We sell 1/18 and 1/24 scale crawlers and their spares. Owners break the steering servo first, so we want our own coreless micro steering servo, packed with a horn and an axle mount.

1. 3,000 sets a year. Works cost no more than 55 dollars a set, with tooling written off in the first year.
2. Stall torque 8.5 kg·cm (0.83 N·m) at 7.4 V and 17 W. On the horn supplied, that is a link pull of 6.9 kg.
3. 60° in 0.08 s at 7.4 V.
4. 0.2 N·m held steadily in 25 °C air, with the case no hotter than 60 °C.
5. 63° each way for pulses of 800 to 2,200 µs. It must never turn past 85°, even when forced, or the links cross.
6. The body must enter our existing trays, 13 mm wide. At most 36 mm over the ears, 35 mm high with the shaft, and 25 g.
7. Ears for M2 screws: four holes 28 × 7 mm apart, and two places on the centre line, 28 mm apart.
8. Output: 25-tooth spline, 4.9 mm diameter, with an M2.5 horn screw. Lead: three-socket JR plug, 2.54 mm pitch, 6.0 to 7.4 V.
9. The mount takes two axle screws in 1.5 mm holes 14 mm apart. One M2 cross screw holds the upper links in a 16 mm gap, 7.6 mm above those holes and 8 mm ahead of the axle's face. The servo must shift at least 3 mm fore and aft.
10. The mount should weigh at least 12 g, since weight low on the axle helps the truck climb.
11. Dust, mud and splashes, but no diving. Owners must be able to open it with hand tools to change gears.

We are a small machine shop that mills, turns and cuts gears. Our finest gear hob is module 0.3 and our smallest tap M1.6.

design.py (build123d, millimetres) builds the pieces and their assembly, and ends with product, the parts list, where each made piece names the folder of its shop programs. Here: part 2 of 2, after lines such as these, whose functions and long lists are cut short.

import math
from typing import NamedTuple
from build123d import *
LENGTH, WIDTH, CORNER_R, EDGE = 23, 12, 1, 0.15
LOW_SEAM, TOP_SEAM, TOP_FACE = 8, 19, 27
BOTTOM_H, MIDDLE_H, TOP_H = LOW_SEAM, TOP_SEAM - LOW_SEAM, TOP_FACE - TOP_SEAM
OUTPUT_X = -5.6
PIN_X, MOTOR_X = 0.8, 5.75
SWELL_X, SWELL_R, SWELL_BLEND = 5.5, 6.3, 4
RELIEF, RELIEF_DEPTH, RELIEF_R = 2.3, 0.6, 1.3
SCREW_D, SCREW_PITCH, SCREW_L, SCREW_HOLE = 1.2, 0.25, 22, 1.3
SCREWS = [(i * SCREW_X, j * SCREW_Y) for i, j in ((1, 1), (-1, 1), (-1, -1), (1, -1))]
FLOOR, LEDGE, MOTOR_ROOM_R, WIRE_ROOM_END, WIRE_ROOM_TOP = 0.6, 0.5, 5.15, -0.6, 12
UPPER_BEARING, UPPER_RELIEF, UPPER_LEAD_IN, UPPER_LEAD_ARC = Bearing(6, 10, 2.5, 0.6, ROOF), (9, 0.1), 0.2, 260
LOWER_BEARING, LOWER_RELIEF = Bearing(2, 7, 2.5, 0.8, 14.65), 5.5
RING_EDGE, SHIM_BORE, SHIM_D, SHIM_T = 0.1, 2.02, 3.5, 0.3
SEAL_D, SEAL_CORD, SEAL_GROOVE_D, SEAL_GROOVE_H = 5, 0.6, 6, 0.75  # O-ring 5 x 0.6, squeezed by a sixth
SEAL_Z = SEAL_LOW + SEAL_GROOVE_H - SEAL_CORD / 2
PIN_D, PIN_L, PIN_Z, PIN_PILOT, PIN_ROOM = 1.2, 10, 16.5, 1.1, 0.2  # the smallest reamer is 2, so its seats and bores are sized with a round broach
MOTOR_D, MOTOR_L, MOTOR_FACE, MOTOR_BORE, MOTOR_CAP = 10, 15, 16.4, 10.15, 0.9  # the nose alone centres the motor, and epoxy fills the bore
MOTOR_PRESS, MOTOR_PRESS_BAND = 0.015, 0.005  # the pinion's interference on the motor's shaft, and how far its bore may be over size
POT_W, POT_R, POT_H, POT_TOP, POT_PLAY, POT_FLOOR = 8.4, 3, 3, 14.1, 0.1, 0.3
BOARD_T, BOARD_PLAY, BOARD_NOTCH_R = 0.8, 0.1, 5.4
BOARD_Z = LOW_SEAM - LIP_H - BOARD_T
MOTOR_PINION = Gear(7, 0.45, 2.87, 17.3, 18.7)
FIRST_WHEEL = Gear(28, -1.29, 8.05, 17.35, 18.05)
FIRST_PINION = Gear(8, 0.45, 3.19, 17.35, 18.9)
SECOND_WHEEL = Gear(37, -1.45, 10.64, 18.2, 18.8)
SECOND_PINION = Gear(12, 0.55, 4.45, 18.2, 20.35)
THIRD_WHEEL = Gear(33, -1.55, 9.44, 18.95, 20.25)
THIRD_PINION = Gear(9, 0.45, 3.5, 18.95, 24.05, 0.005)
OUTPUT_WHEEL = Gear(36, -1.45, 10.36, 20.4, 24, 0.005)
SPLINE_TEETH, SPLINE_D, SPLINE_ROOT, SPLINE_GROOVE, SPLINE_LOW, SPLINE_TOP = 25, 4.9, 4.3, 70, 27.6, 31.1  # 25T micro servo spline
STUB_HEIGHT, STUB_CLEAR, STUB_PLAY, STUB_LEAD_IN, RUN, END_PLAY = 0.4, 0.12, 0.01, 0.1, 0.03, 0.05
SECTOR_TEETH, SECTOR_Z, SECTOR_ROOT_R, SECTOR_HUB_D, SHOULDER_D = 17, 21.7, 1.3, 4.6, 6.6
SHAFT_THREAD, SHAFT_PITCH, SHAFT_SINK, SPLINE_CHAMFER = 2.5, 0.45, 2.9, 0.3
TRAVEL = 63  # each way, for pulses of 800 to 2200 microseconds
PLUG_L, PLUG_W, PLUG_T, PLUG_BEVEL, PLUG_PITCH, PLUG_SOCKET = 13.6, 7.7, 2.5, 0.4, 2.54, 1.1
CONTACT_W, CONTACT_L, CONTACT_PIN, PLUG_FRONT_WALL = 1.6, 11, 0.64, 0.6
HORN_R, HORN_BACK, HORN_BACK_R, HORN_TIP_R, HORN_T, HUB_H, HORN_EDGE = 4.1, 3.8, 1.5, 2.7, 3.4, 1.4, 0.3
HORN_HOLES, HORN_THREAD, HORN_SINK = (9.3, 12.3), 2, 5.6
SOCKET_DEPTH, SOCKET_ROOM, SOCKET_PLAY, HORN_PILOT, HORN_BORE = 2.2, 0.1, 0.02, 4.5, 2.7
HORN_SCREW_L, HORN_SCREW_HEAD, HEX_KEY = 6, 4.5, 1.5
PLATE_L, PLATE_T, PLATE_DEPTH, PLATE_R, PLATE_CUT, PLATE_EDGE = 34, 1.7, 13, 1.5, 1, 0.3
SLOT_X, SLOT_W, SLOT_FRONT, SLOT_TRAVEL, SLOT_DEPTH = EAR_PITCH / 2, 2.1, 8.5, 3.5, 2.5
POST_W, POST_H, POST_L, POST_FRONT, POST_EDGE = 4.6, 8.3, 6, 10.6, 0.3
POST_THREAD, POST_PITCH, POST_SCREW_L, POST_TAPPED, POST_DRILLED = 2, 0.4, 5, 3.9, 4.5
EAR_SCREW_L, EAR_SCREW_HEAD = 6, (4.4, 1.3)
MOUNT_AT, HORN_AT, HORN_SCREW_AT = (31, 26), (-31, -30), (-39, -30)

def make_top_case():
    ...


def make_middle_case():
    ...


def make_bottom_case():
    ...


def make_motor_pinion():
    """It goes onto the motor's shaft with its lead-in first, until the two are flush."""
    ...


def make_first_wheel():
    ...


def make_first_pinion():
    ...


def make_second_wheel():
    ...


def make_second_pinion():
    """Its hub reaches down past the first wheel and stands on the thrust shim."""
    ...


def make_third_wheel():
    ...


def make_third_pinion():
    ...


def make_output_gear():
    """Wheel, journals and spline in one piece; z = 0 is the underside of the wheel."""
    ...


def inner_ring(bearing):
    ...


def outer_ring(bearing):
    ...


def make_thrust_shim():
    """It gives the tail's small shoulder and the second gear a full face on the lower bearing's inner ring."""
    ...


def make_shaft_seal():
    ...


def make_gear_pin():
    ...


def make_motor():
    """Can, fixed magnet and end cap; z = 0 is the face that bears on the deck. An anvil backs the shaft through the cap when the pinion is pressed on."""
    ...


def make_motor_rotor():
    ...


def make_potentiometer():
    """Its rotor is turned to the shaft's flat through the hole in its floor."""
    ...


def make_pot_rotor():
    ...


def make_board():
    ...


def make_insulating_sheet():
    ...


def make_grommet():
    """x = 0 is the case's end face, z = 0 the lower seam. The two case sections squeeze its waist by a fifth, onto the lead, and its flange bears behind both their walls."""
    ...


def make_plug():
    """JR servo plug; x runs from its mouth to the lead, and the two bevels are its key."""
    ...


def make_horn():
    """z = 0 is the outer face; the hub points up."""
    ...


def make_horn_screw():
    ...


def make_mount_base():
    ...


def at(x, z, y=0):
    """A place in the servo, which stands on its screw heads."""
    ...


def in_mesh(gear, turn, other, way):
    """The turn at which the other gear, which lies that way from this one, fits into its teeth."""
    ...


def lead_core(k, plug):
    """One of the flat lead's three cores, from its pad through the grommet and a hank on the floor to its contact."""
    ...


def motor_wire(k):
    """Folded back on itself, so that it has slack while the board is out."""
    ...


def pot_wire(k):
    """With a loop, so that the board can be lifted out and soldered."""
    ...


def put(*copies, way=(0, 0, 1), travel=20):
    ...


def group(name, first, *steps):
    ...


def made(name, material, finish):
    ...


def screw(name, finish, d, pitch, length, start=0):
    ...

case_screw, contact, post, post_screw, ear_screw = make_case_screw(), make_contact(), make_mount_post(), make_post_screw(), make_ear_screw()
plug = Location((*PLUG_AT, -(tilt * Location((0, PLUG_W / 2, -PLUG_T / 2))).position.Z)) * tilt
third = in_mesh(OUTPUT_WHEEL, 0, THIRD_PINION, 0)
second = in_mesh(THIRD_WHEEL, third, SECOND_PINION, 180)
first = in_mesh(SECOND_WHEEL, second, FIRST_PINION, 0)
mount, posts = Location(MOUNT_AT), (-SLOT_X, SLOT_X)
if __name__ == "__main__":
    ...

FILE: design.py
    assembly = Compound(children=[
        Location(at(0, LOW_SEAM)) * make_middle_case(),  # Middle case-1
        Location(at(0, TOP_SEAM)) * make_top_case(),  # Top case-1
        Location(at(0, 0)) * make_bottom_case(),  # Bottom case-1
        *[Location(at(x, RELIEF_DEPTH, y), (180, 0, 0)) * case_screw for x, y in SCREWS],  # Case screw
        Location(at(OUTPUT_X, OUTPUT_WHEEL.low)) * make_output_gear(),  # Output gear-1
        Location(at(OUTPUT_X, SEAL_Z)) * make_shaft_seal(),  # Shaft seal-1
        Location(at(OUTPUT_X, UPPER_BEARING.low)) * outer_ring(UPPER_BEARING),  # Upper bearing outer ring-1
        Location(at(OUTPUT_X, UPPER_BEARING.low)) * inner_ring(UPPER_BEARING),  # Upper bearing inner ring-1
        Location(at(OUTPUT_X, LOWER_BEARING.low)) * outer_ring(LOWER_BEARING),  # Lower bearing outer ring-1
        Location(at(OUTPUT_X, LOWER_BEARING.low)) * inner_ring(LOWER_BEARING),  # Lower bearing inner ring-1
        Location(at(OUTPUT_X, LOWER_BEARING.high)) * make_thrust_shim(),  # Thrust shim-1
        Location(at(PIN_X, PIN_Z)) * make_gear_pin(),  # Gear pin-1
        Location(at(PIN_X, THIRD_PINION.low), third) * make_third_pinion(),  # Third pinion-1
        Location(at(PIN_X, THIRD_WHEEL.low), third) * make_third_wheel(),  # Third wheel-1
        Location(at(OUTPUT_X, SECOND_PINION.low), second) * make_second_pinion(),  # Second pinion-1
        Location(at(OUTPUT_X, SECOND_WHEEL.low), second) * make_second_wheel(),  # Second wheel-1
        Location(at(PIN_X, FIRST_PINION.low), first) * make_first_pinion(),  # First pinion-1
        Location(at(PIN_X, FIRST_WHEEL.low), first) * make_first_wheel(),  # First wheel-1
        Location(at(MOTOR_X, MOTOR_PINION.high), (180, 0, -in_mesh(FIRST_WHEEL, first, MOTOR_PINION, 0))) * make_motor_pinion(),  # Motor pinion-1
        Location(at(MOTOR_X, MOTOR_FACE)) * make_motor(),  # Motor-1
        Location(at(MOTOR_X, MOTOR_FACE)) * make_motor_rotor(),  # Motor rotor-1
        Location(at(OUTPUT_X, POT_TOP - POT_H)) * make_potentiometer(),  # Potentiometer-1
        Location(at(OUTPUT_X, POT_TOP - POT_H)) * make_pot_rotor(),  # Potentiometer rotor-1
        Location(at(0, BOARD_Z + BOARD_T), (180, 0, 0)) * make_board(),  # Board-1
        Location(at(0, FLOOR)) * make_insulating_sheet(),  # Insulating sheet-1
        Location(at(-LENGTH / 2, LOW_SEAM)) * make_grommet(),  # Grommet-1
        plug * make_plug(),  # Plug-1
        *[plug * Location((PLUG_FRONT_WALL, k * PLUG_PITCH, 0)) * contact for k in (-1, 0, 1)],  # Plug contact
        Location(HORN_AT) * make_horn(),  # Horn-1
        Location(HORN_SCREW_AT, (180, 0, 0)) * make_horn_screw(),  # Horn screw-1
        mount * make_mount_base(),  # Mount base-1
        *[mount * Location((x, 0, POST_FRONT)) * post for x in posts],  # Mount post
        *[mount * Location((x, -PLATE_T, SLOT_FRONT), (90, 0, 0)) * post_screw for x in posts],  # Post screw
        *[mount * Location((x, SWELL_R, POST_FRONT)) * ear_screw for x in posts],  # Ear screw
    ])

    ALUMINIUM, STEEL, TOUGH_STEEL, BRASS = "aluminium 6061-T6", "case-hardening steel 16MnCr5", "alloy steel 42CrMo4", "brass C360"
    MOTOR = "coreless DC motor 1015, 7.4 V, 27000 rpm, 5.8 mNm and 2.3 A stalled"
    POT, PLUG = "servo potentiometer 5 kohm, 220 degrees, hollow rotor", "JR servo plug, 3 crimp sockets at 2.54 mm, 3 A"
    UPPER = "open full-complement ball bearing 6x10x2.5, static rating at least 320 N"
    LOWER = "open full-complement ball bearing 2x7x2.5, static rating at least 170 N"
    DOWN, UP = (0, 0, -1), (0, 0, 1)
    hinge = lambda name, x, **more: {"name": name, "type": "hinge", "on": "case", "moves": name, "at": at(x, TOP_SEAM), "axis": UP, **more}
    mesh = lambda follows, drive, small, large, between: {"follows": follows, "drive": drive, "ratio": -large.teeth / small.teeth, "between": between}
    product = {
        "name": "Coreless micro steering servo, 8.5 kg cm, with horn and axle mount",
        "yearly": 3000,
        "pieces": {
            **made("Top case", ALUMINIUM, "#1d1d20 anodised aluminium"),
            **made("Middle case", ALUMINIUM, "#1c4fb8 anodised aluminium"),
            **made("Bottom case", ALUMINIUM, "#1d1d20 anodised aluminium"),
            **made("Output gear", STEEL, "steel"),
            **made("Third pinion", STEEL, "steel"),
            **made("Third wheel", STEEL, "steel"),
            **made("Second pinion", STEEL, "steel"),
            **made("Second wheel", STEEL, "steel"),
            **made("First pinion", STEEL, "steel"),
            **made("First wheel", STEEL, "steel"),
            **made("Motor pinion", TOUGH_STEEL, "steel"),
            **made("Board", "FR4", "green"),
            **made("Insulating sheet", "PET", "#d9a441 plastic"),
            **made("Horn", ALUMINIUM, "#1d1d20 anodised aluminium"),
            **made("Mount base", BRASS, "black paint"),
            **made("Mount post", BRASS, "black paint"),
            "Case screw": screw(f"thread-forming pan head screw M{SCREW_D}x{SCREW_L}, cross recess", "nickel", SCREW_D, -SCREW_PITCH, SCREW_L),
            "Horn screw": screw(f"countersunk socket screw M{SHAFT_THREAD}x{HORN_SCREW_L}", "stainless steel", SHAFT_THREAD, SHAFT_PITCH, HORN_SCREW_L, 1),
            "Ear screw": screw(f"button head socket screw M{POST_THREAD}x{EAR_SCREW_L}", "blackened steel", POST_THREAD, POST_PITCH, EAR_SCREW_L),
            "Post screw": screw(f"button head socket screw M{POST_THREAD}x{POST_SCREW_L}", "blackened steel", POST_THREAD, POST_PITCH, POST_SCREW_L),
            "Gear pin": {"bought": f"hardened ground pin {PIN_D}x{PIN_L}", "material": "bearing steel 100Cr6", "finish": "steel"},
            "Upper bearing outer ring": {"bought": UPPER, "material": "bearing steel 100Cr6", "finish": "steel", "grams": 0.37},
            "Upper bearing inner ring": {"bought": UPPER, "material": "bearing steel 100Cr6", "finish": "steel", "grams": 0.19},
            "Lower bearing outer ring": {"bought": LOWER, "material": "bearing steel 100Cr6", "finish": "steel", "grams": 0.34},
            "Lower bearing inner ring": {"bought": LOWER, "material": "bearing steel 100Cr6", "finish": "steel", "grams": 0.12},
            "Thrust shim": {"bought": f"hardened shim washer {LOWER_BEARING.bore}x{SHIM_D}x{SHIM_T}", "material": "spring steel", "finish": "steel"},
            "Shaft seal": {"bought": f"ORING {SEAL_D}x{SEAL_CORD}", "material": "rubber NBR", "finish": "black rubber"},
            "Motor": {"bought": MOTOR, "material": "steel", "finish": "nickel", "grams": 4.3},
            "Motor rotor": {"bought": MOTOR, "material": "copper", "finish": "copper", "grams": 0.9},
            "Potentiometer": {"bought": POT, "material": "PBT-GF30", "finish": "#1f7a4d plastic", "grams": 0.35},
            "Potentiometer rotor": {"bought": POT, "material": "acetal (POM)", "finish": "white plastic", "grams": 0.05},
            "Grommet": {"bought": "rubber grommet for flat three-core servo lead", "material": "rubber", "finish": "black rubber"},
            "Plug": {"bought": PLUG, "material": "PA6", "finish": "#2a2a2e plastic", "grams": 0.25},
            "Plug contact": {"bought": PLUG, "material": "phosphor bronze", "finish": "gold", "grams": 0.06},
        },
        "bodies": {
            "case": ["Middle case-1", "Top case-1", "Bottom case-1"],
            "output": ["Output gear-1", "Upper bearing inner ring-1", "Lower bearing inner ring-1", "Thrust shim-1", "Potentiometer rotor-1"],
            "third gear": ["Third pinion-1", "Third wheel-1"],
            "second gear": ["Second pinion-1", "Second wheel-1"],
            "first gear": ["First pinion-1", "First wheel-1"],
            "rotor": ["Motor rotor-1", "Motor pinion-1"],
            **{f"post {n}": [f"Mount post-{n}", f"Post screw-{n}", f"Ear screw-{n}"] for n in (1, 2)},
        },
        # Each wheel is driven by its pinion's turned-down teeth in its broached hole; retaining compound fills the play and keeps it on.
        # The board is bonded to the rim of the middle case's lip with silicone, which peels off for service.
        "joins": [
            *([name, "Middle case-1", "glue"] for name in ("Motor-1", "Potentiometer-1", "Board-1")), ["Insulating sheet-1", "Bottom case-1", "glue"],
            *([f"{n} wheel-1", f"{n} pinion-1", "glue"] for n in ("First", "Second", "Third")),
            ["Motor pinion-1", "Motor rotor-1", "press"], ["Potentiometer rotor-1", "Output gear-1", "press"], ["Gear pin-1", "Top case-1", "press"],
            ["Upper bearing outer ring-1", "Top case-1", "press"], ["Lower bearing outer ring-1", "Middle case-1", "press"],
        ],
        "joints": [
            # This range is the controller's. By hand the output goes on to 75 degrees each way, where its sector meets the stop ledge
            hinge("output", OUTPUT_X, range=[-TRAVEL, TRAVEL]),
            # The second gear runs on the output's tail, but its turn is counted from the case
            hinge("third gear", PIN_X), hinge("second gear", OUTPUT_X), hinge("first gear", PIN_X), hinge("rotor", MOTOR_X),
            # The posts slide on the mount base when their screws are slackened. The kit's screws get thread locker when it is fitted
            *({"name": f"post {n}", "type": "slide", "on": "case", "moves": f"post {n}", "at": (MOUNT_AT[0] + x, MOUNT_AT[1], SLOT_FRONT), "axis": DOWN,
               "range": [0, SLOT_TRAVEL], "holds_by": [f"Post screw-{n}", "Mount base-1"]} for n, x in enumerate(posts, 1)),
        ],
        "stops": [{"joint": f"post {n}", "at": end, "between": [f"{name}-{n}", "Mount base-1"]} for n in (1, 2) for end, name in ((0, "Post screw"), (SLOT_TRAVEL, "Mount post"))],
        "couples": [
            mesh("third gear", "output", THIRD_PINION, OUTPUT_WHEEL, ["Third pinion-1", "Output gear-1"]),
            mesh("second gear", "third gear", SECOND_PINION, THIRD_WHEEL, ["Second pinion-1", "Third wheel-1"]),
            mesh("first gear", "second gear", FIRST_PINION, SECOND_WHEEL, ["First pinion-1", "Second wheel-1"]),
            mesh("rotor", "first gear", MOTOR_PINION, FIRST_WHEEL, ["Motor pinion-1", "First wheel-1"]),
        ],
        # Stall: 5.8 mNm x 203.5 x 0.72 = 0.85 Nm, sold as 0.83. Speed: 27000 rpm / 203.5 = 796 degrees a second, less the gears' drag.
        # Steady: the case sheds 1.1 W at 60 degrees C, which is 0.54 A in the warm winding, and 0.2 Nm.
        "drives": [{"joint": "output", "by": ["Motor-1", "Motor rotor-1"], "rated": 0.2, "peak": 0.83, "speed": 750, "brake": False}],
        "tools": [{"on": "Output gear-1", "at": at(OUTPUT_X + HORN_HOLES[-1], SPLINE_TOP - SOCKET_DEPTH - SOCKET_ROOM + HUB_H + HORN_T), "payload_kg": 6.9}],
        # +BATT: 6 to 7.4 V from the receiver by the lead's middle core, 2.3 A stalled; it feeds the MOSFET bridge Q1 to Q4 (5 A) and the regulator U2.
        # +3V3: from U2, 10 mA; it feeds the controller U1 and the potentiometer.
        # Motor: the bridge by two wires on J2. Potentiometer: U1's converter by three wires on J3. Pulse: the lead's third core on J1, through R7 to U1.
        # The bridge's current returns through the shunt R8, which U1 reads; its own sensor gives it the temperature in the case.
        # There is no brake, fuse or stop button: the servo stops when its supply is taken away.
        # U1's firmware closes the position loop, sums the winding's heat from the current, and cuts back to 0.54 A within a second of a stall.
        # On a short it opens the bridge. It goes in at TP1 before the board is fitted, and is not designed here
        "cables": [*(lead_core(k, plug) for k in (-1, 0, 1)), *(motor_wire(k) for k in range(2)), *(pot_wire(k) for k in range(3))],
        # The servo is built in its top case, upside down, so that each gear goes onto an axle that already stands. The shaft then centres the potentiometer.
        # The seal is pushed to the floor of its groove, and a thin sleeve covers the spline's teeth while they pass through it.
        # Gears and seal are greased; the lead is drawn through the grommet and all wires are soldered before the board is seated
        "order": [
            {"put": ["Top case-1"]}, put("Shaft seal-1", way=DOWN),
            # The upper bearing goes in beside the stop ledge, slides under it, and is pressed home with a C-shaped punch.
            {"put": ["Upper bearing outer ring-1", "Upper bearing inner ring-1"],
             "path": [(0, 0, -UPPER_BEARING.width - END_PLAY), (UPPER_BEARING.outside / 2 - SHOULDER_D / 2, 0, 0), (0, 0, -TOP_H)]},
            put("Gear pin-1", way=DOWN), put("Output gear-1", way=DOWN),
            *(step for n in ("Third", "Second", "First") for step in (group(f"{n} gear", [f"{n} pinion-1"], put(f"{n} wheel-1", way=DOWN)), put(f"@{n} gear", way=DOWN))),
            put("Thrust shim-1", way=DOWN),
            group("middle", ["Middle case-1"], put("Lower bearing outer ring-1", "Lower bearing inner ring-1"), put("Motor-1", "Motor rotor-1", way=DOWN), put("Motor pinion-1")),
            put("@middle", way=DOWN), put("Potentiometer-1", "Potentiometer rotor-1", way=DOWN),
            put("Grommet-1", way=DOWN), put("Board-1", way=DOWN),
            group("bottom", ["Bottom case-1"], put("Insulating sheet-1")), put("@bottom", way=DOWN),
            put(*(f"Case screw-{n}" for n in range(1, 5)), way=DOWN, travel=30),
            put("Plug-1", "Plug contact-1", "Plug contact-2", "Plug contact-3"),
            group("mount", ["Mount base-1"], put("Mount post-1", "Mount post-2", way=(0, 1, 0)), put("Post screw-1", "Post screw-2", way=(0, -1, 0)), put("Ear screw-1", "Ear screw-2")),
            put("@mount"), put("Horn-1"), put("Horn screw-1"),
        ],
        "beside": ["Horn-1", "Horn screw-1", "Mount base-1", *(f"{name}-{n}" for name in ("Mount post", "Post screw", "Ear screw") for n in (1, 2))],
        "show": [{"move": {"output": angle}, "seconds": seconds} for angle, seconds in ((TRAVEL, 1.2), (-TRAVEL, 2), (45, 1.2), (-45, 1), (0, 0.6))],
        # The motor's pinion drives by its press fit alone, so its bore is gauged closely.
        "tolerances": {"Motor pinion": {"features": [{"at": [0, 0, MOTOR_PINION.width / 2], "size": [0, MOTOR_PRESS_BAND]}]}},
        "spec": {"grams": 20, "volts": 7.4, "watts": 17, "mates": [["Output gear-1", "M2.5"]], "loads": [{"joint": "output", "newton_metres": 0.83}]},
    }
